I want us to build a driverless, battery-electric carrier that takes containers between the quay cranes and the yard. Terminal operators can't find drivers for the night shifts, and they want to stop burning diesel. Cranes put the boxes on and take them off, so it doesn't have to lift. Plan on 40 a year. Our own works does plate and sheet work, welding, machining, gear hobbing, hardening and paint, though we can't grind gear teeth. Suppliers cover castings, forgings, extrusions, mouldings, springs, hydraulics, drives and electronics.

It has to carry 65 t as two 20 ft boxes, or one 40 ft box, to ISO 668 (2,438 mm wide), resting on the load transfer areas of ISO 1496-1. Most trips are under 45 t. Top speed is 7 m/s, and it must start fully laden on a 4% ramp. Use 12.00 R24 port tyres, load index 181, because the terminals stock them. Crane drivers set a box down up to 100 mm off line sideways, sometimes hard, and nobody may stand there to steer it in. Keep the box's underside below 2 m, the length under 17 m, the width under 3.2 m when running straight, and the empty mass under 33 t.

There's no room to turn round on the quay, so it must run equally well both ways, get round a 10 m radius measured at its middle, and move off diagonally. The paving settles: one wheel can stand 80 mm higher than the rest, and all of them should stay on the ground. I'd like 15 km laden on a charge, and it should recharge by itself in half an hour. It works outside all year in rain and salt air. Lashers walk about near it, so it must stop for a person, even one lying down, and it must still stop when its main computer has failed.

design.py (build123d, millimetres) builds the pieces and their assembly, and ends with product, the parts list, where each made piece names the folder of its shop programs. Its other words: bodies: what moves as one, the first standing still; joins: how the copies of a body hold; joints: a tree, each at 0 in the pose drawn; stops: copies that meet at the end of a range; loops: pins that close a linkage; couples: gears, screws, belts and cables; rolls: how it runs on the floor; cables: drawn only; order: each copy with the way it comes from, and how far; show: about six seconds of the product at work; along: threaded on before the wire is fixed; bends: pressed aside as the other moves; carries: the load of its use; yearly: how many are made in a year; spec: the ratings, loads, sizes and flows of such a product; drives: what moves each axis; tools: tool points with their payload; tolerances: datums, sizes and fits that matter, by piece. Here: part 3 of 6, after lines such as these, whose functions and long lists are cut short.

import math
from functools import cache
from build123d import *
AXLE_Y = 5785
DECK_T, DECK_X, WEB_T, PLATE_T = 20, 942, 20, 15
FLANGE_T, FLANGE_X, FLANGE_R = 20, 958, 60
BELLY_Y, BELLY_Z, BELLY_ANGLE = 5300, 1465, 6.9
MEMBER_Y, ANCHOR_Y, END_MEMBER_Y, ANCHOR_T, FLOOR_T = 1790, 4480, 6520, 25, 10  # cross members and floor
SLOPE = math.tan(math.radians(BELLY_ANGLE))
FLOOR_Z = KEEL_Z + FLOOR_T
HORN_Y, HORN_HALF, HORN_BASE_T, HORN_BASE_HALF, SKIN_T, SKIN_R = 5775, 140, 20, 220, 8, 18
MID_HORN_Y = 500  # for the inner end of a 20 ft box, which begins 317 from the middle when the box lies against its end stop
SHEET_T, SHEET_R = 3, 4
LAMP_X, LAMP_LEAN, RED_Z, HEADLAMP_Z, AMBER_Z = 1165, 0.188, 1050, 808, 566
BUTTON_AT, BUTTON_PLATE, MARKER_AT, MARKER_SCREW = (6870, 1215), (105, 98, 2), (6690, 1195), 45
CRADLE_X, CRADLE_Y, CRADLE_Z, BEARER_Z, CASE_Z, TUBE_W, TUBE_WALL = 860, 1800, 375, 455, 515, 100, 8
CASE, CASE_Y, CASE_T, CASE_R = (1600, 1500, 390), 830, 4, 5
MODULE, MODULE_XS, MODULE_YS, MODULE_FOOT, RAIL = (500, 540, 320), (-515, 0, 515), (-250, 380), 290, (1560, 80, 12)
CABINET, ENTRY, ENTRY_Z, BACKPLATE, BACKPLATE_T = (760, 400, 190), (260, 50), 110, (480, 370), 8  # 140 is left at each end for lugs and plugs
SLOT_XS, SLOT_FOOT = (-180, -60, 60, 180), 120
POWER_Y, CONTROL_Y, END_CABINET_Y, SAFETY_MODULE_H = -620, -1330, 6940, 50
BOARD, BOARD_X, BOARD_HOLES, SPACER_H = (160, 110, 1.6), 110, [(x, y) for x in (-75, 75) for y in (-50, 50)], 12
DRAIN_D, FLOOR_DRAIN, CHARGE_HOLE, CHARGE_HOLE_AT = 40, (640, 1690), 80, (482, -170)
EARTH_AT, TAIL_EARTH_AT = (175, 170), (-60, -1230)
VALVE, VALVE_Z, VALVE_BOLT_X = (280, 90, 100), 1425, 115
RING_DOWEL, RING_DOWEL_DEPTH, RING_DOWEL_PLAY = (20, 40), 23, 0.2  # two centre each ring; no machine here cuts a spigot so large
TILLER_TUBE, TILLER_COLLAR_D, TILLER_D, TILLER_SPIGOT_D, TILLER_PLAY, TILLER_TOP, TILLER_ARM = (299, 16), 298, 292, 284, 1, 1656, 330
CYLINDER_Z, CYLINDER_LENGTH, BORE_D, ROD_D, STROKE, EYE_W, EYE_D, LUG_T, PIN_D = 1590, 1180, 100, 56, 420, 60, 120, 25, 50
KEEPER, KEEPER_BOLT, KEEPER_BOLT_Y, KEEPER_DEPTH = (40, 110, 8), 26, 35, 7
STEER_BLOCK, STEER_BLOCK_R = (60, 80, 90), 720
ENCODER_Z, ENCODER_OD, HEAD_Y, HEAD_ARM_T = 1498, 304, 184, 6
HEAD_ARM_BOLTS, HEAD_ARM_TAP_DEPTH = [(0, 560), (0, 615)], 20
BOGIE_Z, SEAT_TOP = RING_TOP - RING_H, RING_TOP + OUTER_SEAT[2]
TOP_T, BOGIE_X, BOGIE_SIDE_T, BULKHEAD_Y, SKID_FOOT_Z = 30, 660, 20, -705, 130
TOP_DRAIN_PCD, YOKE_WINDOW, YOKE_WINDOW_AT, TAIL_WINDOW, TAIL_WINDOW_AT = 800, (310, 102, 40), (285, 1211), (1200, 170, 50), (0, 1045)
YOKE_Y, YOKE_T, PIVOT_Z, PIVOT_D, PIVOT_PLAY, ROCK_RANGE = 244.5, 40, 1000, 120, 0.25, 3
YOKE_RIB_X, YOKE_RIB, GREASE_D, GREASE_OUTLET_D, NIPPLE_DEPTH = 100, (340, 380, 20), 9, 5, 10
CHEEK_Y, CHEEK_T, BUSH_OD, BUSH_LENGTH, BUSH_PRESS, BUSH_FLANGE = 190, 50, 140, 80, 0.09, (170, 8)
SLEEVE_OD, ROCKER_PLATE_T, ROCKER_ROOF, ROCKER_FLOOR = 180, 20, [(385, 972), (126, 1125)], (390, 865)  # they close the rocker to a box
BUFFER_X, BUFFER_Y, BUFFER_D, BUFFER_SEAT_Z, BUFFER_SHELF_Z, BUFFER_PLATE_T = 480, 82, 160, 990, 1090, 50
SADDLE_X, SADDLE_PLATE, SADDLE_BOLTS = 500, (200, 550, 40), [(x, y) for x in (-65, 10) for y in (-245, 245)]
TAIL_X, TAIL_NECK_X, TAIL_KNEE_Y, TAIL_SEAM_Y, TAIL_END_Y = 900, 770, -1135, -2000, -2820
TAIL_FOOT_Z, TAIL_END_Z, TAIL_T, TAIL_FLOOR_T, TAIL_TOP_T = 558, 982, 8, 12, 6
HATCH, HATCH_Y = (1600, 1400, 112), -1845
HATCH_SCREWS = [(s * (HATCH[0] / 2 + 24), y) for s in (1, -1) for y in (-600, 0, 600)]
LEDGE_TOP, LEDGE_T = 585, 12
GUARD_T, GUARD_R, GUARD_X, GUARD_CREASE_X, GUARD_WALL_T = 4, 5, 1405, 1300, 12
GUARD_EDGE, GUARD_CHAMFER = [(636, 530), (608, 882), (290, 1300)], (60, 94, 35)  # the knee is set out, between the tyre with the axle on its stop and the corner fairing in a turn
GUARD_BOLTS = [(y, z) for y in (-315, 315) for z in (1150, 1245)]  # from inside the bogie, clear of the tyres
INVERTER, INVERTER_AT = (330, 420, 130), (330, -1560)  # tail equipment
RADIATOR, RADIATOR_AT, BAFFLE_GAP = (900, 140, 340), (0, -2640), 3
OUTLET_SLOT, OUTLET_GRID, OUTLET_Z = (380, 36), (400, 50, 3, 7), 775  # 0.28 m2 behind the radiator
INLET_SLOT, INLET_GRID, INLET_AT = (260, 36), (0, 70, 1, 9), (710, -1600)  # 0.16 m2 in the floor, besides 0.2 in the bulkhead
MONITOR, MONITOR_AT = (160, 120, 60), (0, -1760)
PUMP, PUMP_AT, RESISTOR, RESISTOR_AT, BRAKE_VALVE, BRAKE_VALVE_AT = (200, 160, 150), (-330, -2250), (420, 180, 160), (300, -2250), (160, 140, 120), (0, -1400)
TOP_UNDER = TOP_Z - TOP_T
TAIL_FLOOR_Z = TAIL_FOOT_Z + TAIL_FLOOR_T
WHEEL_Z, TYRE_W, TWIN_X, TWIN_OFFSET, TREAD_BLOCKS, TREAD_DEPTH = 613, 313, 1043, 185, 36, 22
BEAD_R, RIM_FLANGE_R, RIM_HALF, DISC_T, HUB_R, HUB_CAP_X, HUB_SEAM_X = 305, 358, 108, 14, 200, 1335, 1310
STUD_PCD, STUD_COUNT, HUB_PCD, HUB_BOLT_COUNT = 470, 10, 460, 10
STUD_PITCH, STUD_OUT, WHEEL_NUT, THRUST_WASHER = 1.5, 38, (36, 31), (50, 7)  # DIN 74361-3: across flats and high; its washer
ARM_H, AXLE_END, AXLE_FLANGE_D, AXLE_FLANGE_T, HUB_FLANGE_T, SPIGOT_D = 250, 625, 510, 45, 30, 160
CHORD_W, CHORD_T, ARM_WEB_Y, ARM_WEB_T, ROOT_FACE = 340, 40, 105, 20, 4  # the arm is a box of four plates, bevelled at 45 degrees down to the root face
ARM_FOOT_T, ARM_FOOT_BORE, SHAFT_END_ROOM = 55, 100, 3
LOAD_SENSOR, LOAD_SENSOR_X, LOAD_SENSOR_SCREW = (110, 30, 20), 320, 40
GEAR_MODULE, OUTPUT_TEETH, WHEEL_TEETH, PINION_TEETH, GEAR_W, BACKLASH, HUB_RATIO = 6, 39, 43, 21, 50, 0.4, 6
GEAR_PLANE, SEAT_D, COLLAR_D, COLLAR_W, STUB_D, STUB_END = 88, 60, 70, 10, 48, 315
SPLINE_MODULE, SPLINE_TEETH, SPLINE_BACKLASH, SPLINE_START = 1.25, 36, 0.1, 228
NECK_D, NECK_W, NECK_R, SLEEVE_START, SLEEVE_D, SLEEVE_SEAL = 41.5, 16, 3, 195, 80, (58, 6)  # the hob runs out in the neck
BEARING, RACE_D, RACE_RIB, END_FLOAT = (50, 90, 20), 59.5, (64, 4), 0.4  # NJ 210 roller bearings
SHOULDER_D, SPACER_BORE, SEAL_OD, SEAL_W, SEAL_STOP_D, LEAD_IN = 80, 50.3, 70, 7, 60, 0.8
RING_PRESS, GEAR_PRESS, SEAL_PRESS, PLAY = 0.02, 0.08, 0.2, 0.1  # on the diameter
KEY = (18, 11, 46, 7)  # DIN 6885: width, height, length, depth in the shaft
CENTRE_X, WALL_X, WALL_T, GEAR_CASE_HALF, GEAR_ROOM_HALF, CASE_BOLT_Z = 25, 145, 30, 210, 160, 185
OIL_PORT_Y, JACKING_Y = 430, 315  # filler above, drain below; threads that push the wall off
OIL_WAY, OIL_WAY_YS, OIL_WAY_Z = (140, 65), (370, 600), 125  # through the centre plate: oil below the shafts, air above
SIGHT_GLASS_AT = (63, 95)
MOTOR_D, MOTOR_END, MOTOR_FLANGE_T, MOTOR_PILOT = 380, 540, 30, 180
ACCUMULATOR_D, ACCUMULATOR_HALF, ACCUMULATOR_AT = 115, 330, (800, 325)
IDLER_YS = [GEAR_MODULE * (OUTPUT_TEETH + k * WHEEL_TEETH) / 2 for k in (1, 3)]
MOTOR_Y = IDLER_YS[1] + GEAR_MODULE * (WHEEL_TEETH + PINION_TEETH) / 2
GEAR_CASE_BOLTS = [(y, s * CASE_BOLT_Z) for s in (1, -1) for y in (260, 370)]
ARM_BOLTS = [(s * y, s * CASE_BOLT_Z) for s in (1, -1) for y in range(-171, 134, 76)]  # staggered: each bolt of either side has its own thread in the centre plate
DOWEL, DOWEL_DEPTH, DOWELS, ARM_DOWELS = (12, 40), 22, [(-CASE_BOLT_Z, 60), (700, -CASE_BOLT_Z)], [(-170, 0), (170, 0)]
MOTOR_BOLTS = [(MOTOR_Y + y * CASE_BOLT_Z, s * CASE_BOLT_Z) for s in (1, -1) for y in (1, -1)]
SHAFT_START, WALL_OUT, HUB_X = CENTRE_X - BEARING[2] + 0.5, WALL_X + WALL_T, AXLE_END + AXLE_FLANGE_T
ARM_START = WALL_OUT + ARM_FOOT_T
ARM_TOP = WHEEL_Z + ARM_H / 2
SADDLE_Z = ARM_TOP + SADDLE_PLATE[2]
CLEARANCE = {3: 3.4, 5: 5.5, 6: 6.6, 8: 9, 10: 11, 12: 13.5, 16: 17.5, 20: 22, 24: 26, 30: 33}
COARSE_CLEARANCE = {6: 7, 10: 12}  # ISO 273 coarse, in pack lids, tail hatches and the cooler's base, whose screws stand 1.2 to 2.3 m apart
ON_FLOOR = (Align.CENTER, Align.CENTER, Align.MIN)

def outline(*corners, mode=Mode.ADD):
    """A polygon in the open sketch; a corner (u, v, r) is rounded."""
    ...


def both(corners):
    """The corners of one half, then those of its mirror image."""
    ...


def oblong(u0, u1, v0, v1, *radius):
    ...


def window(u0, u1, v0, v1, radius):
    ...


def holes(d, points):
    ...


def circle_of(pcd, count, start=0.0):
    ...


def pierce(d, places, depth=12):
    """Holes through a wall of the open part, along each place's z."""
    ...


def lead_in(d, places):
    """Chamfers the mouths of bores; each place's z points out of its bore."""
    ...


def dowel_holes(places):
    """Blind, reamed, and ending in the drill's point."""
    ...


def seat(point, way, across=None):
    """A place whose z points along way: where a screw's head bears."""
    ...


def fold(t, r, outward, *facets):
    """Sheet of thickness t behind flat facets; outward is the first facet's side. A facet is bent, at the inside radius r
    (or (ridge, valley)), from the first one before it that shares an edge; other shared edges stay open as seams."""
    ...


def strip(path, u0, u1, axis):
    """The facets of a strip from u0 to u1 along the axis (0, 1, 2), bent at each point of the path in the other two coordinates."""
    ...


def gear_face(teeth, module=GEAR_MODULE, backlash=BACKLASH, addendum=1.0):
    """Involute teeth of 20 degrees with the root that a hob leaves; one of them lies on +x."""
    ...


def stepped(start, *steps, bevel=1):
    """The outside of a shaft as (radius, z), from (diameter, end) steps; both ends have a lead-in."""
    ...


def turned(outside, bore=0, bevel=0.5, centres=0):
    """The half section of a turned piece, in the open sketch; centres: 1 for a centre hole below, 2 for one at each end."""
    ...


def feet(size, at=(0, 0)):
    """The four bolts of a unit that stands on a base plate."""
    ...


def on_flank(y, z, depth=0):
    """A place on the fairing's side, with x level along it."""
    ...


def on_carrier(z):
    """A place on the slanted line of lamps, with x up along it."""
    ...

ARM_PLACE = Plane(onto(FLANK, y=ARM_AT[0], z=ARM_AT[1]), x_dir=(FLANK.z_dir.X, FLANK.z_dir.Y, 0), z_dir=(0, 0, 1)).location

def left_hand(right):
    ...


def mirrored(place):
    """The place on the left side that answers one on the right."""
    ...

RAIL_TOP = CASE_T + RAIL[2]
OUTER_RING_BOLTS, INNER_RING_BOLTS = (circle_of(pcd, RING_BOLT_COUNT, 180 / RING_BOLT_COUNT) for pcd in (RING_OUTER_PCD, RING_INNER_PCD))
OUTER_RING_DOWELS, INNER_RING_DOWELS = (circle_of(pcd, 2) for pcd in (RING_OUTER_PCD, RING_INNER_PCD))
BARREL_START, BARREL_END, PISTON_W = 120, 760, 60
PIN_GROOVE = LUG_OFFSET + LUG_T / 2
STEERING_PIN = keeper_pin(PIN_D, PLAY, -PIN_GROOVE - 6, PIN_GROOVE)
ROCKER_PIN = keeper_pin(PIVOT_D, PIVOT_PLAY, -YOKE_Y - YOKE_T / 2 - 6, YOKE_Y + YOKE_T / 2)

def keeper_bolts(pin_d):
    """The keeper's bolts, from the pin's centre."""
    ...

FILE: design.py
@cache
def make_tiller_plate():
    with BuildPart() as plate:
        with BuildSketch():
            outline(*both([(90, 215, 150), (TILLER_ARM + 70, 60, 50), (TILLER_ARM + 70, -60, 50), (90, -215, 150)]))
            Circle((TILLER_D + TILLER_PLAY) / 2, mode=Mode.SUBTRACT)
            holes(PIN_D, both([(TILLER_ARM, 0)]))
            holes(10, both([(TILLER_ARM - x, y) for x, y in keeper_bolts(PIN_D)]))
        extrude(amount=LUG_T / 2, both=True)
    return plate.part


@cache
def make_anchor_lug():
    root = ANCHOR_Y + ANCHOR_T / 2 - (AXLE_Y - CYLINDER_LENGTH)
    with BuildPart() as lug:
        with BuildSketch():
            outline(*both([(95, root), (60, 68, 45)]))
            holes(PIN_D, [(0, 0)])
            holes(10, [(y, -x) for x, y in keeper_bolts(PIN_D)])
        extrude(amount=LUG_T / 2, both=True)
    return lug.part


@cache
def make_steering_pin():
    with BuildPart() as pin:
        with BuildSketch(Plane.XZ):
            turned(STEERING_PIN)
        revolve()
    return pin.part


@cache
def make_keeper():
    with BuildPart() as keeper:
        with BuildSketch():
            outline(*oblong(0, KEEPER[0] + 4, -KEEPER[1] / 2, KEEPER[1] / 2, 4))
            holes(CLEARANCE[10], [(KEEPER_BOLT, s * KEEPER_BOLT_Y) for s in (1, -1)])
        extrude(amount=KEEPER[2])
    return keeper.part


@cache
def make_steering_barrel():
    with BuildPart() as barrel:
        with BuildSketch():
            outline((0, 40), (30, 40), (62, BARREL_START - 25), (62, BARREL_END - 70), (68, BARREL_END - 70), (68, BARREL_END), (ROD_D / 2 + 0.05, BARREL_END),
                    (ROD_D / 2 + 0.05, BARREL_START + STROKE + PISTON_W), (BORE_D / 2, BARREL_START + STROKE + PISTON_W), (BORE_D / 2, BARREL_START), (0, BARREL_START))
        revolve(axis=Axis.Y)
        with Locations(*((0, 0, s * (EYE_W / 2 + 50)) for s in (1, -1))):
            Box(200, 2 * (BARREL_START - 35), 100, mode=Mode.SUBTRACT)
        Cylinder(EYE_D / 2, EYE_W)
        Hole(PIN_D / 2)
        with Locations((0, BARREL_START + 15, 55), (0, BARREL_START + STROKE + PISTON_W - 15, 55)):
            Cylinder(18, 25, align=ON_FLOOR)
    return barrel.part


@cache
def make_steering_rod():
    piston = BARREL_START + STROKE / 2 - CYLINDER_LENGTH
    with BuildPart() as rod:
        with BuildSketch():
            outline((0, piston), (BORE_D / 2 - 0.05, piston), (BORE_D / 2 - 0.05, piston + PISTON_W), (ROD_D / 2, piston + PISTON_W), (ROD_D / 2, -40), (0, -40))
        revolve(axis=Axis.Y)
        Cylinder(EYE_D / 2, EYE_W)
        Hole(PIN_D / 2)
    return rod.part


@cache
def make_steering_valve():
    with BuildPart() as valve:
        Box(VALVE[0], VALVE[1], 40, align=ON_FLOOR)
        Box(VALVE[0] - 100, VALVE[1], VALVE[2], align=ON_FLOOR)
        with Locations((0, 0, VALVE[2] + 24)):
            Box(90, 50, 50)
            Cylinder(22, 170, rotation=(0, 90, 0))
        pierce(CLEARANCE[10], [Pos(s * VALVE_BOLT_X, 0) for s in (1, -1)], 50)
    return valve.part


@cache
def make_steering_block():
    with BuildPart() as block:
        Box(*STEER_BLOCK, align=ON_FLOOR)
    return block.part


@cache
def make_encoder_ring():
    with BuildPart() as ring:
        with BuildSketch():
            Circle(ENCODER_OD / 2)
            Circle(TILLER_D / 2, mode=Mode.SUBTRACT)
        extrude(amount=24)
    return ring.part


@cache
def make_encoder_head():
    with BuildPart() as head:
        Box(120, 60, 10, align=ON_FLOOR)
        Box(70, 60, 36, align=ON_FLOOR)
        pierce(CLEARANCE[6], [Pos(s * 48, 0) for s in (1, -1)])
    return head.part


@cache
def make_encoder_arm():
    with BuildPart() as arm:
        with BuildSketch():
            outline(*both([(65, HEAD_Y - 25, 8), (65, HEAD_Y + 60), (40, 500), (40, 640, 8)]))
            holes(6, both([(48, HEAD_Y)]))
            with Locations(*HEAD_ARM_BOLTS):  # slots set the head's 2 mm air gap
                SlotOverall(CLEARANCE[10] + 10, CLEARANCE[10], rotation=90, mode=Mode.SUBTRACT)
        extrude(amount=HEAD_ARM_T)
    return arm.part


# ================================================================ bogie
def tail_top(y):
    """The tail falls with the beams above it."""
    return TAIL_END_Z + (y - TAIL_END_Y) * SLOPE

def rocked(x, z):
    """Where a point of the axle's right side lies when that side is fully up."""
    point = Vector(x, z - PIVOT_Z).rotate(Axis.Z, ROCK_RANGE)
    return point.X, point.Y + PIVOT_Z


TAIL_FRONT = BULKHEAD_Y - PLATE_T
TAIL_SLOPE = Pos(0, TAIL_END_Y, TAIL_END_Z) * Rot(BELLY_ANGLE, 0, 0)
ALONG_SLOPE = 1 / math.cos(math.radians(BELLY_ANGLE))
HATCH_ALONG = HATCH_Y - TAIL_END_Y
TAIL_UNITS = {"Inverter": (INVERTER, both([INVERTER_AT])), "Radiator": (RADIATOR, [RADIATOR_AT]), "Coolant pump": (PUMP, [PUMP_AT]),
              "Brake resistor": (RESISTOR, [RESISTOR_AT]), "Brake valve": (BRAKE_VALVE, [BRAKE_VALVE_AT]), "Axle monitor": (MONITOR, [MONITOR_AT])}
TAIL_FEET = [foot for size, points in TAIL_UNITS.values() for at in points for foot in feet(size, at)]
ROCKER_FOOT_Z = SADDLE_Z + SADDLE_PLATE[2]


@cache
def make_bogie_top():
    with BuildPart() as top:
        with BuildSketch():
            outline(*both([(BOGIE_X, -790, 40), (BOGIE_X, 360), (360, BOGIE_X)]))
            Circle(TILLER_SPIGOT_D / 2 + TILLER_PLAY, mode=Mode.SUBTRACT)
            holes(DRAIN_D + 10, circle_of(TOP_DRAIN_PCD, 4))
            holes(20, INNER_RING_BOLTS)
            holes(CLEARANCE[RING_DOWEL[0]], INNER_RING_DOWELS)
        extrude(amount=TOP_T)
    return top.part


@cache
def make_yoke():
    """Carries the rocker pin; its toes end the axle's travel."""
    x, toe = BOGIE_X - BOGIE_SIDE_T, SADDLE_X + SADDLE_PLATE[0] / 2
    with BuildPart() as yoke:
        with BuildSketch(Plane.XZ):
            outline(*both([(x, TOP_UNDER), (x, 1000), rocked(toe + 15, ROCKER_FOOT_Z), rocked(toe - 50, ROCKER_FOOT_Z), (500, 1010, 50), (260, 1010, 80), (130, 875, 80)]))
            with Locations(*both([YOKE_WINDOW_AT])):
                RectangleRounded(*YOKE_WINDOW, mode=Mode.SUBTRACT)
            holes(PIVOT_D, [(0, PIVOT_Z)])
            holes(10, [(y, PIVOT_Z + x) for x, y in keeper_bolts(PIVOT_D)])
        extrude(amount=YOKE_T / 2, both=True)
    return yoke.part


@cache
def make_yoke_rib():
    """Takes the thrust of driving and braking from the yoke to the slewing ring."""
    length, height, t = YOKE_RIB
    with BuildPart() as rib:
        with BuildSketch(Plane.YZ):
            outline((0, 0), (length, 0), (length, -30), (30, -height), (0, -height))
        extrude(amount=t / 2, both=True)
    return rib.part


@cache
def make_bogie_side():
    """Runs down the bulkhead's leg, and takes the drag when that skids."""
    with BuildPart() as side:
        with BuildSketch(Plane.YZ):
            outline((BULKHEAD_Y, TOP_UNDER), (350, TOP_UNDER), (350, 1100), (250, 1000), (-310, 1000, 80), (BULKHEAD_Y + 100, SKID_FOOT_Z, 60), (BULKHEAD_Y, SKID_FOOT_Z))
            holes(CLEARANCE[12], GUARD_BOLTS)
        extrude(amount=BOGIE_SIDE_T / 2, both=True)
    return side.part


@cache
def make_buffer_shelf():
    with BuildPart() as shelf:
        with BuildSketch():
            outline(*oblong(BUFFER_X - 100, BOGIE_X - BOGIE_SIDE_T, YOKE_T / 2 - YOKE_Y, YOKE_Y - YOKE_T / 2))
            holes(16, [(BUFFER_X, s * BUFFER_Y) for s in (1, -1)])
        extrude(amount=BUFFER_PLATE_T)
    return shelf.part


@cache
def make_buffer():
    """Two a side and axle hold the laden deck with 11,000 kN m a radian: it leans 1.6 degrees at 0.2 g."""
    height, r = BUFFER_SHELF_Z - BUFFER_SEAT_Z + 0.3, BUFFER_D / 2
    with BuildPart() as buffer:
        with BuildSketch(Plane.XZ):
            outline((0, 20), (8, 20), (8, 0), (r, 0), (r, -10), (r - 12, -height, 20), (0, -height))
        revolve()
    return buffer.part


@cache
def make_bulkhead():
    """Joins tail and bogie; its legs are skids, should a tyre fail."""
    with BuildPart() as bulkhead:
        with BuildSketch(Plane.XZ):
            outline(*both([(TAIL_NECK_X, TOP_UNDER - 10), (TAIL_NECK_X, 1240), (1105, 1194), (1055, 948), (1265, 622), (1265, LEDGE_TOP), (818, LEDGE_TOP),
                           (818, SKID_FOOT_Z, 20), (520, SKID_FOOT_Z, 20), (400, 290), (400, TAIL_FOOT_Z - 10, 30)]))
            outline(*oblong(-BOGIE_X, BOGIE_X, 1200, TOP_UNDER))
            with Locations(TAIL_WINDOW_AT):
                RectangleRounded(*TAIL_WINDOW, mode=Mode.SUBTRACT)
        extrude(amount=PLATE_T / 2, both=True)
    return bulkhead.part


@cache
def make_wheel_ledge():
    with BuildPart() as ledge:
        with BuildSketch():
            outline((820, -810), (1415, -810, 35), (1415, BULKHEAD_Y + 3), (820, BULKHEAD_Y + 3))
        extrude(amount=LEDGE_T / 2, both=True)
    return ledge.part


def tail_plan(inset, along=lambda y: y):
    return both([(TAIL_NECK_X - inset, along(TAIL_FRONT)), (TAIL_X - inset, along(TAIL_KNEE_Y)), (TAIL_X - inset, along(TAIL_END_Y))])


@cache
def make_tail_floor():
    with BuildPart() as floor:
        with BuildSketch():
            outline(*tail_plan(0))
            holes(10, [*TAIL_FEET, TAIL_EARTH_AT])
            holes(40, both([(760, -2700)]))
            with Locations(*both([INLET_AT])), GridLocations(*INLET_GRID):
                SlotOverall(*INLET_SLOT, mode=Mode.SUBTRACT)
        extrude(amount=TAIL_FLOOR_T)
    return floor.part


@cache
def make_tail_front_right():
    corner = lambda x, y: [(x, y, TAIL_FLOOR_Z), (x, y, tail_top(y) - 0.3)]
    neck, knee, seam = corner(TAIL_NECK_X, TAIL_FRONT - 0.1), corner(TAIL_X, TAIL_KNEE_Y), corner(TAIL_X, TAIL_SEAM_Y + 3)
    with BuildPart() as side:
        add(fold(TAIL_T, SKIN_R, (1, 0, 0), [*knee, *seam[::-1]], [*knee, *neck[::-1]]))
    return side.part


@cache
def make_tail_front_left():
    return left_hand(make_tail_front_right())


@cache
def make_tail_side():
    front = TAIL_SEAM_Y - 3
    with BuildPart() as side:
        with BuildSketch(Plane.YZ):
            outline((front, TAIL_FLOOR_Z), (front, tail_top(front)), (TAIL_END_Y, TAIL_END_Z), (TAIL_END_Y, TAIL_FLOOR_Z))
        extrude(amount=TAIL_T / 2, both=True)
    return side.part


@cache
def make_tail_rib():
    x = TAIL_X - TAIL_T
    with BuildPart() as rib:
        with BuildSketch(Plane.XZ):
            outline(*oblong(-x, x, TAIL_FLOOR_Z, tail_top(TAIL_SEAM_Y - TAIL_FLOOR_T / 2)))
            window(-720, 720, 650, 980, 80)
        extrude(amount=TAIL_FLOOR_T / 2, both=True)
    return rib.part


@cache
def make_radiator_baffle():
    """Shuts the tail round the radiator, so that no warm air comes back to its fans. They move 1.4 m3/s, which takes 42 kW at 25 K:
    10 from motors and inverters, and the rest for the brake resistor, whose share of a laden stop is 1.2 MJ, and only when the packs are full."""
    x, side, top = TAIL_X - TAIL_T, RADIATOR[0] / 2 + BAFFLE_GAP, TAIL_FLOOR_Z + RADIATOR[2] + BAFFLE_GAP
    with BuildPart() as baffle:
        with BuildSketch(Plane.XZ):
            outline(*both([(x, tail_top(RADIATOR_AT[1] - TAIL_TOP_T / 2)), (x, TAIL_FLOOR_Z), (side, TAIL_FLOOR_Z), (side, top, BAFFLE_GAP)]))
        extrude(amount=TAIL_TOP_T / 2, both=True)
    return baffle.part


@cache
def make_tail_end():
    x = TAIL_X - TAIL_T
    with BuildPart() as end:
        with BuildSketch(Plane.XZ):
            outline(*oblong(-x, x, TAIL_FLOOR_Z, TAIL_END_Z))
            with Locations((0, OUTLET_Z)), GridLocations(*OUTLET_GRID):
                SlotOverall(*OUTLET_SLOT, mode=Mode.SUBTRACT)
        extrude(amount=TAIL_T / 2, both=True)
    return end.part


@cache
def make_tail_top():
    with BuildPart() as top:
        with BuildSketch():
            outline(*tail_plan(0, lambda y: (y - TAIL_END_Y) * ALONG_SLOPE))
            window(-HATCH[0] / 2 + 20, HATCH[0] / 2 - 20, HATCH_ALONG - HATCH[1] / 2 + 20, HATCH_ALONG + HATCH[1] / 2 - 20, 40)
            holes(6, [(x, HATCH_ALONG + y) for x, y in HATCH_SCREWS])
            holes(36, [(x, (y - TAIL_END_Y) * ALONG_SLOPE) for x, y in feet(RADIATOR, RADIATOR_AT)])  # a socket reaches the radiator's bolts
        extrude(amount=TAIL_TOP_T)
    return top.part


@cache
def make_tail_hatch():
    x, y, z = HATCH[0] / 2, HATCH[1] / 2, HATCH[2]
    walls = [[(s * x, y, z), (s * x, -y, z), (s * x, -y, SHEET_T), (s * x, y, SHEET_T)] for s in (1, -1)]
    rims = [[(s * x, y, SHEET_T), (s * x, -y, SHEET_T), (s * (x + 42), -y, SHEET_T), (s * (x + 42), y, SHEET_T)] for s in (1, -1)]
    ends = [[(x, s * y, z), (-x, s * y, z), (12 - x, s * y, 8), (x - 12, s * y, 8)] for s in (1, -1)]
    with BuildPart() as hatch:
        add(fold(SHEET_T, SHEET_R, (0, 0, 1), [(*p, z) for p in oblong(-x, x, -y, y)], *ends, *walls, *rims))
        pierce(COARSE_CLEARANCE[6], [Pos(*p) for p in HATCH_SCREWS])
    return hatch.part


def guard_path(grow):
    """The mudguard's line in side view, its foot, slope and top moved out by grow."""
    (a, b, c), lines = (Vector(p) for p in GUARD_EDGE), []
    for p, q, d in zip((a, b, c), (b, c, Vector(0, c.Y)), grow):
        way = (q - p).normalized()
        lines.append((p + Vector(way.Y, -way.X) * d, way))
    meet = lambda m, n: m[0] + m[1] * ((n[0] - m[0]).cross(n[1]).Z / m[1].cross(n[1]).Z)
    return both([(p.X, p.Y) for p in (meet(lines[0], (a, Vector(1, 0))), meet(*lines[:2]), meet(*lines[1:]))])


@cache
def make_mudguard():
    with BuildPart() as guard:
        add(fold(GUARD_T, GUARD_R, (0, 1, 0), *strip(guard_path(GUARD_CHAMFER), BOGIE_X + GUARD_WALL_T, GUARD_CREASE_X, 0)))
    return guard.part


@cache
def make_mudguard_chamfer():
    inner, outer = [(GUARD_CREASE_X + 2.8, *p) for p in guard_path(GUARD_CHAMFER)], [(GUARD_X, *p) for p in guard_path((0, 0, 0))]
    with BuildPart() as band:
        add(fold(GUARD_T, GUARD_R, (0, 1, 0), *([inner[k], outer[k], outer[k + 1], inner[k + 1]] for k in range(5))))
    return band.part


@cache
def make_mudguard_valance():
    _, knee, top = GUARD_EDGE
    with BuildPart() as valance:
        with BuildSketch(Plane.YZ):
            outline(knee, top, (-top[0], top[1]), (-knee[0], knee[1]), (-knee[0] + 18, knee[1]), (-300, 1215), (-170, 1279), (395, 1049), (knee[0] - 18, knee[1]))
        extrude(amount=GUARD_T / 2, both=True)
    return valance.part


@cache
def make_mudguard_wall():
    path = guard_path(GUARD_CHAMFER)
    with BuildPart() as wall:
        with BuildSketch(Plane.YZ):
            outline(*both([path[2], path[1], (path[1][0] - 60, path[1][1]), (330, 1090, 60)]))
            holes(12, GUARD_BOLTS)
        extrude(amount=GUARD_WALL_T / 2, both=True)
    return wall.part


# ================================================================ rocker and axle
BUSH = stepped(0, (BUSH_FLANGE[0], BUSH_FLANGE[1]), (BUSH_OD + BUSH_PRESS, BUSH_FLANGE[1] + BUSH_LENGTH))
BUSH_BORE = PIVOT_D  # pressing it in closes the bore, and leaves 0.16 of play for the grease
GREASE_WAYS = [(ROCKER_PIN[0][1], -1), (ROCKER_PIN[-1][1], 1)]
JOURNAL, BEARING_SEAT, BEARING_END = BEARING[0] + RING_PRESS, BEARING[1] - RING_PRESS, WALL_X + BEARING[2]  # m5 and N7
SHAFT_STEPS = [(JOURNAL, CENTRE_X), (RACE_RIB[0], GEAR_PLANE - COLLAR_W), (COLLAR_D, GEAR_PLANE), (SEAT_D + GEAR_PRESS, GEAR_PLANE + GEAR_W), (JOURNAL, BEARING_END - 0.5)]
IDLER_SHAFT = stepped(SHAFT_START, *SHAFT_STEPS)
OUTPUT_SHAFT = stepped(SHAFT_START, *SHAFT_STEPS, (STUB_D, SPLINE_START - NECK_W / 2), (SPLINE_MODULE * (SPLINE_TEETH + 2), STUB_END))
SPACER = stepped(0, (COLLAR_D, WALL_X - GEAR_PLANE - GEAR_W), bevel=0.5)
ARM_SPAN, SLEEVE_FLOOR = AXLE_END - ARM_START, STUB_END + SHAFT_END_ROOM
NIPPLE_X, ARM_WEB_H = SLEEVE_FLOOR + 8, ARM_H - 2 * CHORD_T
ARM_PLUG_X, CHORD_TAP_XS = NIPPLE_X - ARM_START, [LOAD_SENSOR_X - ARM_START + s * LOAD_SENSOR_SCREW for s in (1, -1)]
KEYWAY_TO = SEAT_D / 2 - KEY[3] + KEY[1] + 0.4
GEAR_CASE = oblong(-GEAR_CASE_HALF, MOTOR_Y + GEAR_CASE_HALF, -GEAR_CASE_HALF, GEAR_CASE_HALF, 25)
SHAFT_YS = [(y, 0) for y in (0, *IDLER_YS)]
HUB_BOLTS = circle_of(HUB_PCD, HUB_BOLT_COUNT, 180 / HUB_BOLT_COUNT)
BRACKET_TAPS, OIL_PORTS = ([seat((y, s * GEAR_CASE_HALF, (WALL_X - CENTRE_X) / 2), (0, s, 0)) for s in (1, -1)] for y in (ACCUMULATOR_AT[0], OIL_PORT_Y))
BRACKET_TAP_DEPTH, CHEEK_GAP = 24, 2 * CHEEK_Y - CHEEK_T
SIGHT_PORT, SIGHT_PORT_DEPTH = seat((MOTOR_Y + GEAR_CASE_HALF, *SIGHT_GLASS_AT), (1, 0, 0)), 100
ARM_DOWEL_SEATS, JACKING_HOLES = [Pos(*p, WALL_T) for p in ARM_DOWELS], [(JACKING_Y, s * CASE_BOLT_Z) for s in (1, -1)]
DOWEL_SEATS = [seat((*p, z), (0, 0, way)) for z, way in ((0, -1), (WALL_X - CENTRE_X, 1)) for p in DOWELS]


@cache
def make_rocker_cheek():
    near, far = SADDLE_X - SADDLE_PLATE[0] / 2 + 8, SADDLE_X + SADDLE_PLATE[0] / 2 - 8
    with BuildPart() as cheek:
        with BuildSketch(Plane.XZ):
            outline(*both([(130, 1140, 100), (385, BUFFER_SEAT_Z), (far - 15, BUFFER_SEAT_Z), (far, ROCKER_FOOT_Z), (near, ROCKER_FOOT_Z), (260, 850, 100)]))
            holes(BUSH_OD, [(0, PIVOT_Z)])
        extrude(amount=CHEEK_T / 2, both=True)
    return cheek.part


@cache
def make_rocker_sleeve():
    """Ties the cheeks together at the pin; it is bored in line with them after welding."""
    return make_ring(BUSH_OD, SLEEVE_OD, CHEEK_GAP)


@cache
def make_rocker_roof():
    """With the floor, it takes the thrust and the twist of braking from the pin to the feet."""
    with BuildPart() as roof:
        add(fold(ROCKER_PLATE_T, FLANGE_R, (0, 0, 1), *strip(both(ROCKER_ROOF), -CHEEK_GAP / 2, CHEEK_GAP / 2, 1)))
    return roof.part


@cache
def make_rocker_floor():
    with BuildPart() as floor:
        Box(2 * ROCKER_FLOOR[0], CHEEK_GAP, ROCKER_PLATE_T, align=ON_FLOOR)
    return floor.part


def saddle_plate(hole):
    with BuildPart() as plate:
        with BuildSketch():
            RectangleRounded(*SADDLE_PLATE[:2], 10)
            holes(hole, SADDLE_BOLTS)
        extrude(amount=SADDLE_PLATE[2])
    return plate.part


@cache
def make_rocker_foot():
    return saddle_plate(CLEARANCE[20])


@cache
def make_axle_pad():
    return saddle_plate(20)


@cache
def make_buffer_seat():
    with BuildPart() as plate:
        Box(170, CHEEK_GAP, BUFFER_PLATE_T, align=ON_FLOOR)
    return plate.part


@cache
def make_rocker_bush():
    with BuildPart() as bush:
        with BuildSketch(Plane.XZ):
            turned(BUSH, BUSH_BORE)
        revolve()
    return bush.part


@cache
def make_rocker_pin():
    with BuildPart() as pin:
        with BuildSketch(Plane.XZ):
            turned(ROCKER_PIN)
            for end, s in GREASE_WAYS:
                floor, thread = s * (CHEEK_Y - GREASE_OUTLET_D), end - s * NIPPLE_DEPTH
                outline((0, end), (5, end), (5, thread), (GREASE_D / 2, thread), (GREASE_D / 2, floor), (0, floor - s * 0.3 * GREASE_D), mode=Mode.SUBTRACT)
        revolve()
        pierce(GREASE_OUTLET_D, [seat((PIVOT_D / 2, 0, s * CHEEK_Y), (1, 0, 0)) for s in (1, -1)], PIVOT_D / 2)
    return pin.part


@cache
def make_grease_nipple():
    with BuildPart() as nipple:
        with BuildSketch(Plane.XZ):
            outline((0, -5.5), (5, -5.5), (5, 0), (2.5, 0), (2.5, 7), (3.25, 8.5), (2.2, 10.5), (0, 10.5))
        revolve()
        with BuildSketch():
            RegularPolygon(5.5, 6, major_radius=False)
        extrude(amount=3)
    return nipple.part


@cache
def make_centre_plate():
    """Carries the inner bearings of both gear trains, which share one oil bath through its lower two slots. The ground joint faces take an anaerobic flange sealant."""
    with BuildPart() as plate:
        with BuildSketch():
            outline(*GEAR_CASE)
            holes(SHOULDER_D, SHAFT_YS)
            with Locations(*((y, s * OIL_WAY_Z) for y in OIL_WAY_YS for s in (1, -1))):
                SlotOverall(*OIL_WAY, mode=Mode.SUBTRACT)
            holes(16, GEAR_CASE_BOLTS + MOTOR_BOLTS)
            holes(24, [(y, s * z) for y, z in ARM_BOLTS for s in (1, -1)])
            holes(DOWEL[0], [(y, s * z) for y, z in DOWELS for s in (1, -1)])
        extrude(amount=CENTRE_X, both=True)
        pierce(BEARING_SEAT, [Pos(*p, s * CENTRE_X) for p in SHAFT_YS for s in (1, -1)], BEARING[2])
        lead_in(BEARING_SEAT, [seat((*p, s * CENTRE_X), (0, 0, s)) for p in SHAFT_YS for s in (1, -1)])
    return plate.part


@cache
def make_case_frame():
    with BuildPart() as frame:
        with BuildSketch():
            outline(*GEAR_CASE)
            window(-GEAR_ROOM_HALF, MOTOR_Y + 120, -GEAR_ROOM_HALF, GEAR_ROOM_HALF, 120)
            holes(CLEARANCE[16], GEAR_CASE_BOLTS + MOTOR_BOLTS)
            holes(CLEARANCE[24], ARM_BOLTS)
        extrude(amount=WALL_X - CENTRE_X)
        pierce(12, BRACKET_TAPS, BRACKET_TAP_DEPTH)
        pierce(20, OIL_PORTS, 60)
        pierce(24, [SIGHT_PORT], SIGHT_PORT_DEPTH)
        dowel_holes(DOWEL_SEATS)
    return frame.part


@cache
def make_case_wall():
    """Nothing is welded to it. The seal goes in from inside, up to a shoulder, before the bearings' outer rings."""
    with BuildPart() as wall:
        with BuildSketch():
            outline(*GEAR_CASE)
            holes(SEAL_STOP_D, SHAFT_YS[:1])
            holes(MOTOR_PILOT, [(MOTOR_Y, 0)])
            holes(DOWEL[0], DOWELS)
            holes(10, JACKING_HOLES)
            holes(CLEARANCE[16], GEAR_CASE_BOLTS + MOTOR_BOLTS)
            holes(CLEARANCE[24], ARM_BOLTS)
        extrude(amount=WALL_T)
        pierce(BEARING_SEAT, [Pos(*p) for p in SHAFT_YS], BEARING[2])
        pierce(SHOULDER_D, [Pos(*p) for p in SHAFT_YS], BEARING[2] + 1)
        pierce(SEAL_OD, [Pos(*SHAFT_YS[0])], BEARING[2] + 1 + SEAL_W)
        lead_in(BEARING_SEAT, [seat((*p, 0), (0, 0, -1)) for p in SHAFT_YS])
        dowel_holes(ARM_DOWEL_SEATS)
    return wall.part


@cache
def make_arm_foot():
    """Takes the axle's 125 kN m into the bolts: 68 kN on each of the lower five, against a preload of 240. Its face is ground after welding."""
    with BuildPart() as foot:
        with BuildSketch():
            RectangleRounded(2 * GEAR_CASE_HALF, 2 * GEAR_CASE_HALF, 25)
            Circle(ARM_FOOT_BORE / 2, mode=Mode.SUBTRACT)
            holes(CLEARANCE[24], ARM_BOLTS)
            holes(DOWEL[0], ARM_DOWELS)
        extrude(amount=ARM_FOOT_T)
    return foot.part


@cache
def make_arm_chord():
    """Welded right through to foot and flange, from both sides, before the webs go in. The box has W = 2.56e6 mm3: 65 t are a range of 34 MPa, and their landing of 68,
    which this joint (category 71) bears 1.7 million times. The upper one carries the load sensor; in the lower one its holes drain the arm."""
    with BuildPart() as chord:
        Box(ARM_SPAN, CHORD_W, CHORD_T, align=(Align.MIN, Align.CENTER, Align.MAX))
        chamfer(chord.edges().filter_by(Axis.Y), (CHORD_T - ROOT_FACE) / 2)
        pierce(10, [Pos(x, 0) for x in CHORD_TAP_XS], CHORD_T + 1)
    return chord.part


@cache
def make_arm_web():
    """Welded right through from outside. A grease gun reaches the half shaft's nipple through its plug hole."""
    with BuildPart() as web:
        Box(ARM_SPAN, ARM_WEB_H, ARM_WEB_T, align=(Align.MIN, Align.CENTER, Align.MIN))
        chamfer(web.edges().filter_by(Axis.Y).group_by(Axis.Z)[-1], ARM_WEB_T - ROOT_FACE)
        pierce(24, [Pos(ARM_PLUG_X, 0)], ARM_WEB_T + 1)
    return web.part


@cache
def make_load_sensor():
    """Reads the arm's bending between its two feet, and so the load on the twin wheel."""
    length, width, height = LOAD_SENSOR
    with BuildPart() as sensor:
        with BuildSketch():
            RectangleRounded(length, width, 5)
            holes(CLEARANCE[10], both([(LOAD_SENSOR_SCREW, 0)]))
        extrude(amount=height)
        Box(2 * LOAD_SENSOR_SCREW - width, width, 4, mode=Mode.SUBTRACT)
    return sensor.part


@cache
def make_axle_flange():
    """Ground parallel to the foot and bored, after welding."""
    with BuildPart() as flange:
        with BuildSketch():
            Circle(AXLE_FLANGE_D / 2)
            Circle(SPIGOT_D / 2, mode=Mode.SUBTRACT)
            holes(20, HUB_BOLTS)
        extrude(amount=AXLE_FLANGE_T)
        lead_in(SPIGOT_D, [Pos(0, 0, AXLE_FLANGE_T)])
    return flange.part


def keyed_gear(teeth):
    # The flanks stay as hobbed and hardened, for want of a gear grinder; a slow motor keeps every mesh at 8 m/s, which such teeth and an oil bath bear
    with BuildPart() as gear:
        with BuildSketch():
            add(gear_face(teeth))
        extrude(amount=GEAR_W)
        with BuildSketch(Plane.XZ):
            outline((0, 0), (SEAT_D / 2 + 0.5, 0), (SEAT_D / 2, 0.5), (SEAT_D / 2, GEAR_W - 0.5), (SEAT_D / 2 + 0.5, GEAR_W), (0, GEAR_W))
        revolve(mode=Mode.SUBTRACT)
        Box(KEYWAY_TO, KEY[0], GEAR_W, align=(Align.MIN, Align.CENTER, Align.MIN), mode=Mode.SUBTRACT)
    return gear.part


@cache
def make_output_gear():
    return keyed_gear(OUTPUT_TEETH)


@cache
def make_gear_wheel():
    return keyed_gear(WHEEL_TEETH)


@cache
def make_motor_pinion():
    return keyed_gear(PINION_TEETH)


@cache
def make_key(key):
    with BuildPart() as bar:
        with BuildSketch():
            SlotOverall(key[2], key[0])
        extrude(amount=key[1])
    return bar.part


GEAR_KEY = seat((SEAT_D / 2 - KEY[3], 0, GEAR_PLANE + GEAR_W / 2), (1, 0, 0), (0, 0, 1))


def keyed_shaft(profile):
    with BuildPart() as shaft:
        with BuildSketch(Plane.XZ):
            turned(profile, centres=2)
        revolve()
        with BuildSketch(Plane(GEAR_KEY)):
            SlotOverall(KEY[2], KEY[0])
        extrude(amount=KEY[1], mode=Mode.SUBTRACT)
    return shaft.part


@cache
def make_idler_shaft():
    return keyed_shaft(IDLER_SHAFT)


@cache
def make_output_shaft():
    """Its involute spline slides in grease; at the peak of 2,190 N m three quarters of the flanks bear 18 MPa."""
    with BuildPart() as shaft:
        add(keyed_shaft(OUTPUT_SHAFT))
        with BuildSketch(Plane.XZ):
            outline(*oblong(NECK_D / 2, STUB_D, SPLINE_START - NECK_W, SPLINE_START, NECK_R))
        revolve(mode=Mode.SUBTRACT)
        with BuildSketch(Plane.XY.offset(SPLINE_START - NECK_R)):
            Circle(STUB_D)
            add(gear_face(SPLINE_TEETH, SPLINE_MODULE, SPLINE_BACKLASH, addendum=1.1), mode=Mode.SUBTRACT)
        extrude(amount=STUB_END - SPLINE_START + NECK_R, mode=Mode.SUBTRACT)
    return shaft.part


@cache
def make_shaft_spacer():
    with BuildPart() as spacer:
        with BuildSketch(Plane.XZ):
            turned(SPACER, SPACER_BORE)
        revolve()
    return spacer.part


@cache
def make_ring(bore, outside, width):
    """A length of tube, a washer, a bearing ring or a seal."""
    with BuildPart() as ring:
        with BuildSketch(Plane.XZ):
            outline(*oblong(bore / 2, outside / 2, 0, width))
        revolve()
    return ring.part


@cache
def make_bearing_inner():
    """Its one rib lies toward the gear, so that the rollers slide on over the other end."""
    (bore, _, width), (rib_d, rib_w), race = BEARING, RACE_RIB, RACE_D / 2
    with BuildPart() as ring:
        with BuildSketch(Plane.XZ):
            turned([(rib_d / 2, 0), (rib_d / 2, rib_w), (race, rib_w), (race, width - 2), (race - 1, width)], bore)
        revolve()
    return ring.part


@cache
def make_bearing_outer():
    """Outer ring, rollers and cage, drawn as one"""
    (_, outside, width), rollers, race = BEARING, RACE_RIB[1] + END_FLOAT / 2, RACE_D / 2 + 0.03
    with BuildPart() as ring:
        with BuildSketch(Plane.XZ):
            outline((SHOULDER_D / 2 - 2, 0), *stepped(0, (outside, width)), (race, width), (race, rollers), (SHOULDER_D / 2 - 2, rollers))
        revolve()
    return ring.part


@cache
def make_sight_glass():
    """Shows the level of the common bath. In the other frame, which is turned over, its port lies high and takes the filler plug."""
    with BuildPart() as glass:
        with BuildSketch(Plane.XZ):
            outline((0, -16), (12, -16), (12, 0), (25, 0), (25, 14, 4), (14, 14), (14, 6), (0, 6))
        revolve()
    return glass.part


@cache
def make_dowel(size):
    with BuildPart() as dowel:
        with BuildSketch(Plane.XZ):
            turned(stepped(0, size, bevel=size[0] / 10))
        revolve()
    return dowel.part


@cache
def make_oil_plug(d):
    with BuildPart() as plug:
        with BuildSketch():
            RegularPolygon(d / 2 + 3.5, 6, major_radius=False)
        extrude(amount=9)
        Cylinder(d / 2, 16, align=(Align.CENTER, Align.CENTER, Align.MAX))
    return plug.part


@cache
def make_motor_stator():
    """Flange, water jacket, windings, end shield with resolver and safety encoder, and terminal box."""
    r, body, shaft = MOTOR_D / 2, WALL_OUT + MOTOR_FLANGE_T, SEAT_D / 2 + PLAY / 2
    with BuildPart() as stator:
        with BuildSketch(Plane.XY.offset(WALL_OUT)):
            RectangleRounded(2 * GEAR_CASE_HALF, 2 * GEAR_CASE_HALF, 25)
            Circle(shaft + 5, mode=Mode.SUBTRACT)
            holes(CLEARANCE[16], [(y - MOTOR_Y, z) for y, z in MOTOR_BOLTS])
        extrude(amount=MOTOR_FLANGE_T)
        with BuildSketch(Plane.XZ):
            outline((shaft, WALL_OUT - 8), ((MOTOR_PILOT - PLAY) / 2, WALL_OUT - 8), ((MOTOR_PILOT - PLAY) / 2, body - 1), (r + 10, body - 1), (r + 10, body + 16), (r, body + 16),
                    (r, MOTOR_END - 50), (r + 8, MOTOR_END - 50), (r + 8, MOTOR_END - 20), (r - 20, MOTOR_END), (70, MOTOR_END), (70, MOTOR_END + 30), (0, MOTOR_END + 30),
                    (0, MOTOR_END + 1), (shaft, MOTOR_END + 1), (shaft, MOTOR_END - 40), (121, MOTOR_END - 40), (121, body + 20), (shaft, body + 20))
        revolve()
        with Locations(*((*p, MOTOR_END - 95) for p in circle_of(MOTOR_D + 2, 12, 15))):
            Cylinder(9, 75, align=ON_FLOOR)
        with BuildSketch(*(Plane(Rot(0, 0, turn) * seat((r - 3, 0, 375), (1, 0, 0))) for turn in (38, -38))):
            RegularPolygon(16, 6)
        extrude(amount=15)
        with Locations((-r - 25, 0, 360)):
            Box(90, 150, 180)
    return stator.part


@cache
def make_motor_rotor():
    body = WALL_OUT + MOTOR_FLANGE_T
    profile = stepped(GEAR_PLANE, (SEAT_D + GEAR_PRESS, GEAR_PLANE + GEAR_W), (SEAT_D, body + 20.2), (240, MOTOR_END - 40.2), (SEAT_D, MOTOR_END))
    return keyed_shaft(profile)


@cache
def make_accumulator():
    """Keeps pressure for the service brakes; hangs under the gear case."""
    r, hang, x = ACCUMULATOR_D / 2, WHEEL_Z - GEAR_CASE_HALF - ACCUMULATOR_AT[1], (WALL_X + CENTRE_X) / 2
    with BuildPart() as bottle:
        with BuildSketch():
            outline(*both([(ACCUMULATOR_HALF + 60, 0), (ACCUMULATOR_HALF + 60, 20), (ACCUMULATOR_HALF, 20), (ACCUMULATOR_HALF, r, 30), (210, r), (210, r + 8), (170, r + 8), (170, r)]))
        revolve(axis=Axis.X)
        with BuildSketch(Plane.XY.offset(hang - 10)):
            outline(*oblong(-140, 140, -120, 30, 10))
            holes(CLEARANCE[12], both([(x, -90)]))
        extrude(amount=10)
        Box(280, 40, hang, align=ON_FLOOR)
    return bottle.part


# ================================================================ planetary hubs and wheels
HUB_BEARING, HUB_BEARING_XS = (180, 230, 280, 64), (925, 1120)  # 32036 taper roller bearings
BRAKE_START, HUB_START, STAGE_X, SUN_R, RING_GEAR_R = 730, 905, 1230, 33, 165
STUD_FLANGE = TWIN_X - DISC_T


@cache
def make_hub_spindle():
    """Flange, wet disc brake housing, spindle and ring gear."""
    flange, bore, stub = HUB_X + HUB_FLANGE_T, 45, HUB_BEARING[0] / 2
    with BuildPart() as spindle:
        with BuildSketch(Plane.XZ):
            outline((bore, HUB_X - 15), ((SPIGOT_D - PLAY) / 2, HUB_X - 15), ((SPIGOT_D - PLAY) / 2, HUB_X), (AXLE_FLANGE_D / 2, HUB_X), (AXLE_FLANGE_D / 2, flange), (HUB_R, flange),
                    (HUB_R, HUB_START - 3), (HUB_R - 18, HUB_START - 3), (HUB_R - 18, BRAKE_START), (stub + 12, BRAKE_START), (stub + 12, HUB_BEARING_XS[0]), (stub, HUB_BEARING_XS[0]),
                    (stub, HUB_BEARING_XS[1] + HUB_BEARING[3]), (stub + 20, HUB_BEARING_XS[1] + HUB_BEARING[3]), (stub + 20, STAGE_X - 30), (RING_GEAR_R + 17, STAGE_X - 30),
                    (RING_GEAR_R + 17, STAGE_X + 70), (RING_GEAR_R, STAGE_X + 70), (RING_GEAR_R, STAGE_X - 10), (bore, STAGE_X - 10),
                    (bore, STAGE_X - 0.3), (SUN_R - 5, STAGE_X - 0.3), (SUN_R - 5, STAGE_X - 20), (bore, STAGE_X - 20))
            for x in range(BRAKE_START + 30, HUB_START - 40, 30):
                outline(*oblong(128, HUB_R - 10, x, x + 14))
        revolve()
        pierce(CLEARANCE[20], [Pos(*p, HUB_X) for p in HUB_BOLTS], HUB_FLANGE_T + 1)
    return spindle.part

@cache
def make_wheel_hub():
    """Hub with its brake discs, studs, cap and planets."""
    cup, (first, second), width = HUB_BEARING[2] / 2, HUB_BEARING_XS, HUB_BEARING[3]
    with BuildPart() as hub:
        with BuildSketch(Plane.XZ):
            outline((112, BRAKE_START + 12), (126, BRAKE_START + 12), (126, HUB_START - 25), (170, HUB_START - 25), (170, HUB_START), (HUB_R - PLAY, HUB_START), (HUB_R - PLAY, STUD_FLANGE - 30),
                    (STUD_PCD / 2 + 27, STUD_FLANGE - 30), (STUD_PCD / 2 + 27, STUD_FLANGE), (HUB_R - PLAY, STUD_FLANGE),
                    (HUB_R - PLAY, HUB_SEAM_X - 3), (HUB_R - 3, HUB_SEAM_X), (HUB_R - PLAY, HUB_SEAM_X + 3), (HUB_R - PLAY, HUB_CAP_X, 10), (76, HUB_CAP_X), (72, HUB_CAP_X + 12),
                    (56, HUB_CAP_X + 12), (54, HUB_CAP_X + 6), (0, HUB_CAP_X + 6), (0, STAGE_X + 78), (RING_GEAR_R + 20, STAGE_X + 78), (RING_GEAR_R + 20, STAGE_X - 36), (cup, STAGE_X - 36),
                    (cup, second), (cup - 12, second), (cup - 12, first + width), (cup, first + width), (cup, first - 5), (112, first - 5))
            for x in range(BRAKE_START + 16, HUB_START - 40, 30):
                outline(*oblong(120, HUB_R - 22, x, x + 12))
        revolve()
        pierce(44, [Pos(*p, STUD_FLANGE) for p in HUB_BOLTS], 31)  # a socket reaches the flange bolts through these
        with Locations(*((*p, STUD_FLANGE) for p in circle_of(STUD_PCD, STUD_COUNT))):
            Cylinder(12, 2 * DISC_T + STUD_OUT, align=ON_FLOOR)
        with Locations(*((*p, STAGE_X) for p in circle_of(SUN_R + RING_GEAR_R, 3))):
            Cylinder((RING_GEAR_R - SUN_R) / 2 - 0.5, 80, align=ON_FLOOR)
        with BuildSketch(Plane.XY.offset(HUB_CAP_X)):
            with PolarLocations(HUB_R - 24, 12):
                RegularPolygon(10, 6)
        extrude(amount=8)
    return hub.part


@cache
def make_half_shaft():
    """The hub holds it lengthwise at its sun gear. Its splined sleeve slides on the output shaft and has room beyond it;
    grease goes in there by a nipple, and comes out past the lip of the seal in its mouth."""
    mouth, pilot, tips = SLEEVE_SEAL[0] / 2, STUB_D / 2 + PLAY / 2, SPLINE_MODULE * (SPLINE_TEETH - 2) / 2 + PLAY
    sealed, r, nipple = SLEEVE_START + SLEEVE_SEAL[1], SLEEVE_D / 2, seat((SLEEVE_D / 2, 0, NIPPLE_X), (1, 0, 0))
    with BuildPart() as shaft:
        with BuildSketch(Plane.XZ):
            outline((pilot, sealed + 2), (pilot + 2, sealed), (mouth, sealed), (mouth, SLEEVE_START), (r, SLEEVE_START), (r, STUB_END + 25), (27, STUB_END + 50), (27, STAGE_X), (SUN_R, STAGE_X),
                    (SUN_R, STAGE_X + 77.7), (0, STAGE_X + 77.7), (0, NIPPLE_X + 4), (4, NIPPLE_X + 4), (4, SLEEVE_FLOOR), (tips, SLEEVE_FLOOR), (tips, SPLINE_START + 3), (pilot, SPLINE_START))
        revolve()
        with BuildSketch(Plane.XY.offset(SPLINE_START - 1)):
            add(gear_face(SPLINE_TEETH, SPLINE_MODULE, 0, addendum=1.15))
        extrude(amount=SLEEVE_FLOOR - SPLINE_START + 1, mode=Mode.SUBTRACT)
        add(nipple * make_grease_nipple())
        pierce(2, [nipple], r)
    return shaft.part


@cache
def make_wheel_nut():
    """Its captive thrust washer stands still on the disc, whose seat is only primed, and bears 170 MPa at a preload of 240 kN. Drawn as one piece"""
    with BuildPart() as nut:
        with BuildSketch():
            RegularPolygon(WHEEL_NUT[0] / 2, 6, major_radius=False)
        extrude(amount=WHEEL_NUT[1])
        Cylinder(THRUST_WASHER[0] / 2, THRUST_WASHER[1], align=ON_FLOOR)
        Hole(12)
    return nut.part


@cache
def make_rim():
    """8.5-24 rim; z = 0 is the face where the twins meet."""
    near, far = TWIN_OFFSET - RIM_HALF, TWIN_OFFSET + RIM_HALF
    with BuildPart() as rim:
        with BuildSketch(Plane.XZ):
            outline((HUB_R + PLAY, 0), (272, 0), (BEAD_R, near - 12), (RIM_FLANGE_R, near - 26, 6), (RIM_FLANGE_R, near), (BEAD_R, near), (BEAD_R, far), (RIM_FLANGE_R, far), (RIM_FLANGE_R, far + 34, 8),
                    (RIM_FLANGE_R - 22, far + 34, 8), (RIM_FLANGE_R - 30, far + 18), (BEAD_R + 4, far + 18), (BEAD_R + 4, far + 30, 4), (BEAD_R - 12, far + 30, 4), (BEAD_R - 12, near - 4), (264, DISC_T), (HUB_R + PLAY, DISC_T))
        revolve()
        pierce(CLEARANCE[24], [Pos(*p) for p in circle_of(STUD_PCD, STUD_COUNT)], DISC_T + 1)
    return rim.part


@cache
def make_tyre():
    """12.00 R24 with a block tread."""
    half, root = TYRE_W / 2, WHEEL_Z - TREAD_DEPTH
    outside = [(BEAD_R, RIM_HALF), (RIM_FLANGE_R + 1, RIM_HALF), (RIM_FLANGE_R + 3, half - 18), (460, half + 4, 260), (WHEEL_Z - 8, half - 18, 16), (WHEEL_Z, 78), (root, 74), (root, 64), (WHEEL_Z, 60),
               (WHEEL_Z, 9), (root, 5)]
    inside = [(root - 22, half - 45, 50), (455, half - 22, 150), (RIM_FLANGE_R, RIM_HALF - 24), (BEAD_R, RIM_HALF - 28)]
    other = lambda side: [(p[0], -p[1], *p[2:]) for p in reversed(side)]
    pitch = 360 / TREAD_BLOCKS
    grooves = [Rot(0, 0, pitch * (k + row / 2)) * Pos(root + 2, 0, z) * Rot(lean, 0, 0) for k in range(TREAD_BLOCKS) for row, (z, lean) in enumerate(((-116, 12), (-35, -28), (35, -28), (116, 12)))]
    with BuildPart() as tyre:
        with BuildSketch(Plane.XZ):
            outline(*outside, *other(outside), *other(inside), *inside)
        revolve()
        with Locations(*grooves):
            Box(2 * TREAD_DEPTH, 26, 88, align=(Align.MIN, Align.CENTER, Align.CENTER), mode=Mode.SUBTRACT)
    return tyre.part


# ================================================================ fasteners
HEXAGONS = {8: (13, 5.3, 6.8), 10: (16, 6.4, 8.4), 12: (18, 7.5, 10.8), 16: (24, 10, 14.8), 20: (30, 12.5, 18), 24: (36, 15, 21.5), 30: (46, 18.7, 25.6)}  # across flats, head, nut
CAP_HEADS = {3: 5.5, 5: 8.5, 6: 10, 8: 13, 10: 16, 12: 18, 16: 24}
BUTTON_HEADS = {5: (9.5, 2.75), 6: (10.5, 3.3), 8: (14, 4.4)}


@cache
def make_fastener(name):
    """A bolt, screw or nut by its standard name."""
    standard, size = name.split(" M")
    d, *length = map(int, size.split("x"))
    with BuildPart() as fastener:
        if standard in ("ISO4017", "ISO4032"):
            with BuildSketch():
                RegularPolygon(HEXAGONS[d][0] / 2, 6, major_radius=False)
            extrude(amount=HEXAGONS[d][1 if length else 2])
        elif standard == "ISO4762":
            Cylinder(CAP_HEADS[d] / 2, d, align=ON_FLOOR)
        else:
            Cone(BUTTON_HEADS[d][0] / 2, 0.4 * d, BUTTON_HEADS[d][1], align=ON_FLOOR)
        if length:
            Cylinder(d / 2, length[0], align=(Align.CENTER, Align.CENTER, Align.MAX))
        else:
            Hole(d / 2)
    return fastener.part


# ================================================================ where each copy lies
# Copies run end A, end B; within an end, right side, then left.
def on(frames, *places):
    return [frame * place for frame in frames for place in places]


def pair(*points):
    return [Pos(s * x, y, z) for s in (1, -1) for x, y, z in points]


def facing(*places):
    """Places on the right, and their mirror images on the left."""
    return [*places, *map(mirrored, places)]


def turned_over(place):
    """A flat plate on the right, and the same turned over on the left."""
    return [place, Rot(0, 180, 0) * Pos(0, 0, -2 * place.position.Z) * place]


def tooth_phase(teeth, driver_teeth, driver_phase):
    """How far a gear is turned, so that a gap meets the tooth of the gear before it."""
    return Rot(0, 0, 180 + 180 / teeth - driver_phase.orientation.Z * driver_teeth / teeth)


HERE, HALF_TURN, UPSIDE_DOWN = Location(), Rot(0, 0, 180), Rot(180, 0, 0)
X, Y, Z = Vector(1, 0, 0), Vector(0, 1, 0), Vector(0, 0, 1)
ENDS = [HALF_TURN, HERE]
HORNS = on(ENDS, *(Pos(0, y, 0) * turn for turn in (HERE, HALF_TURN) for y in (HORN_Y, MID_HORN_Y)))
BOGIES = on(ENDS, Pos(0, AXLE_Y, 0))
BOGIE_SIDES = on(BOGIES, HERE, HALF_TURN)
HALF_AXLES = on(BOGIES, *facing(seat((0, 0, WHEEL_Z), X, Y)))
FIRST_PHASE = tooth_phase(WHEEL_TEETH, OUTPUT_TEETH, HERE)
SECOND_PHASE = tooth_phase(WHEEL_TEETH, WHEEL_TEETH, FIRST_PHASE)
IDLER_PLACES = [Pos(y, 0, 0) * phase for y, phase in zip(IDLER_YS, (FIRST_PHASE, SECOND_PHASE))]
IDLERS, GEAR_SHAFTS = on(HALF_AXLES, *IDLER_PLACES), on(HALF_AXLES, HERE, *IDLER_PLACES)
ROTORS = on(HALF_AXLES, Pos(MOTOR_Y, 0, 0) * tooth_phase(PINION_TEETH, WHEEL_TEETH, SECOND_PHASE))
ARM_WEBS = on(HALF_AXLES, *(seat((s * ARM_WEB_Y, 0, ARM_START), X * s, Z) for s in (1, -1)))
LOAD_SENSORS = on(BOGIES, *pair((LOAD_SENSOR_X, 0, ARM_TOP)))
BEARINGS = on(HALF_AXLES, *(place for p in SHAFT_YS for place in (Pos(*p, CENTRE_X) * UPSIDE_DOWN, Pos(*p, WALL_X))))
WHEELS = on(on(HALF_AXLES, Pos(0, 0, TWIN_X)), UPSIDE_DOWN, HERE)
ROD_EYES, BARREL_EYES = (on(BOGIES, *pair((TILLER_ARM, y, CYLINDER_Z))) for y in (0, -CYLINDER_LENGTH))
ROD_KEEPERS = on(BOGIES, *facing(seat((TILLER_ARM - PIN_D / 2 + KEEPER_DEPTH, 0, CYLINDER_Z + PIN_GROOVE), Z, -X)))
BARREL_KEEPERS = on(BARREL_EYES, seat((0, KEEPER_DEPTH - PIN_D / 2, PIN_GROOVE), Z, -Y))
ROCKER_KEEPERS = on(BOGIES, seat((0, YOKE_Y + YOKE_T / 2, PIVOT_Z + PIVOT_D / 2 - KEEPER_DEPTH), Y, Z))
KEEPER_SEATS = [Pos(KEEPER_BOLT, s * KEEPER_BOLT_Y, KEEPER[2]) for s in (1, -1)]
SADDLES = on(BOGIE_SIDES, Pos(SADDLE_X, 0, SADDLE_Z))
HATCHES = on(BOGIES, TAIL_SLOPE * Pos(0, HATCH_ALONG, TAIL_TOP_T))
ENCODER_ARMS = on(BOGIES, HALF_TURN * Pos(0, 0, SEAT_TOP))
VALVES = on(ENDS, seat((0, ANCHOR_Y + ANCHOR_T / 2, VALVE_Z), Y, X))
CASES = on(ENDS, Pos(0, CASE_Y, CASE_Z))
MODULES = on(CASES, *(Pos(x, y, RAIL_TOP) for y in MODULE_YS for x in MODULE_XS))
CABINETS = [Pos(0, POWER_Y, FLOOR_Z), Pos(0, CONTROL_Y, FLOOR_Z), *on(ENDS, Pos(0, END_CABINET_Y, BELLY_Z))]
SLOTS = [on([cabinet], *(Pos(x, 0, SHEET_T + BACKPLATE_T) for x in SLOT_XS)) for cabinet in CABINETS]
BOARDS = on(CABINETS[2:], Pos(BOARD_X, 0, SHEET_T + BACKPLATE_T + SPACER_H))
BUTTONS, MARKERS, HEADLAMPS = (on(ENDS, *facing(p)) for p in (on_flank(*BUTTON_AT), on_flank(*MARKER_AT), on_carrier(HEADLAMP_Z)))
ARMS = on(ENDS, *facing(ARM_PLACE))
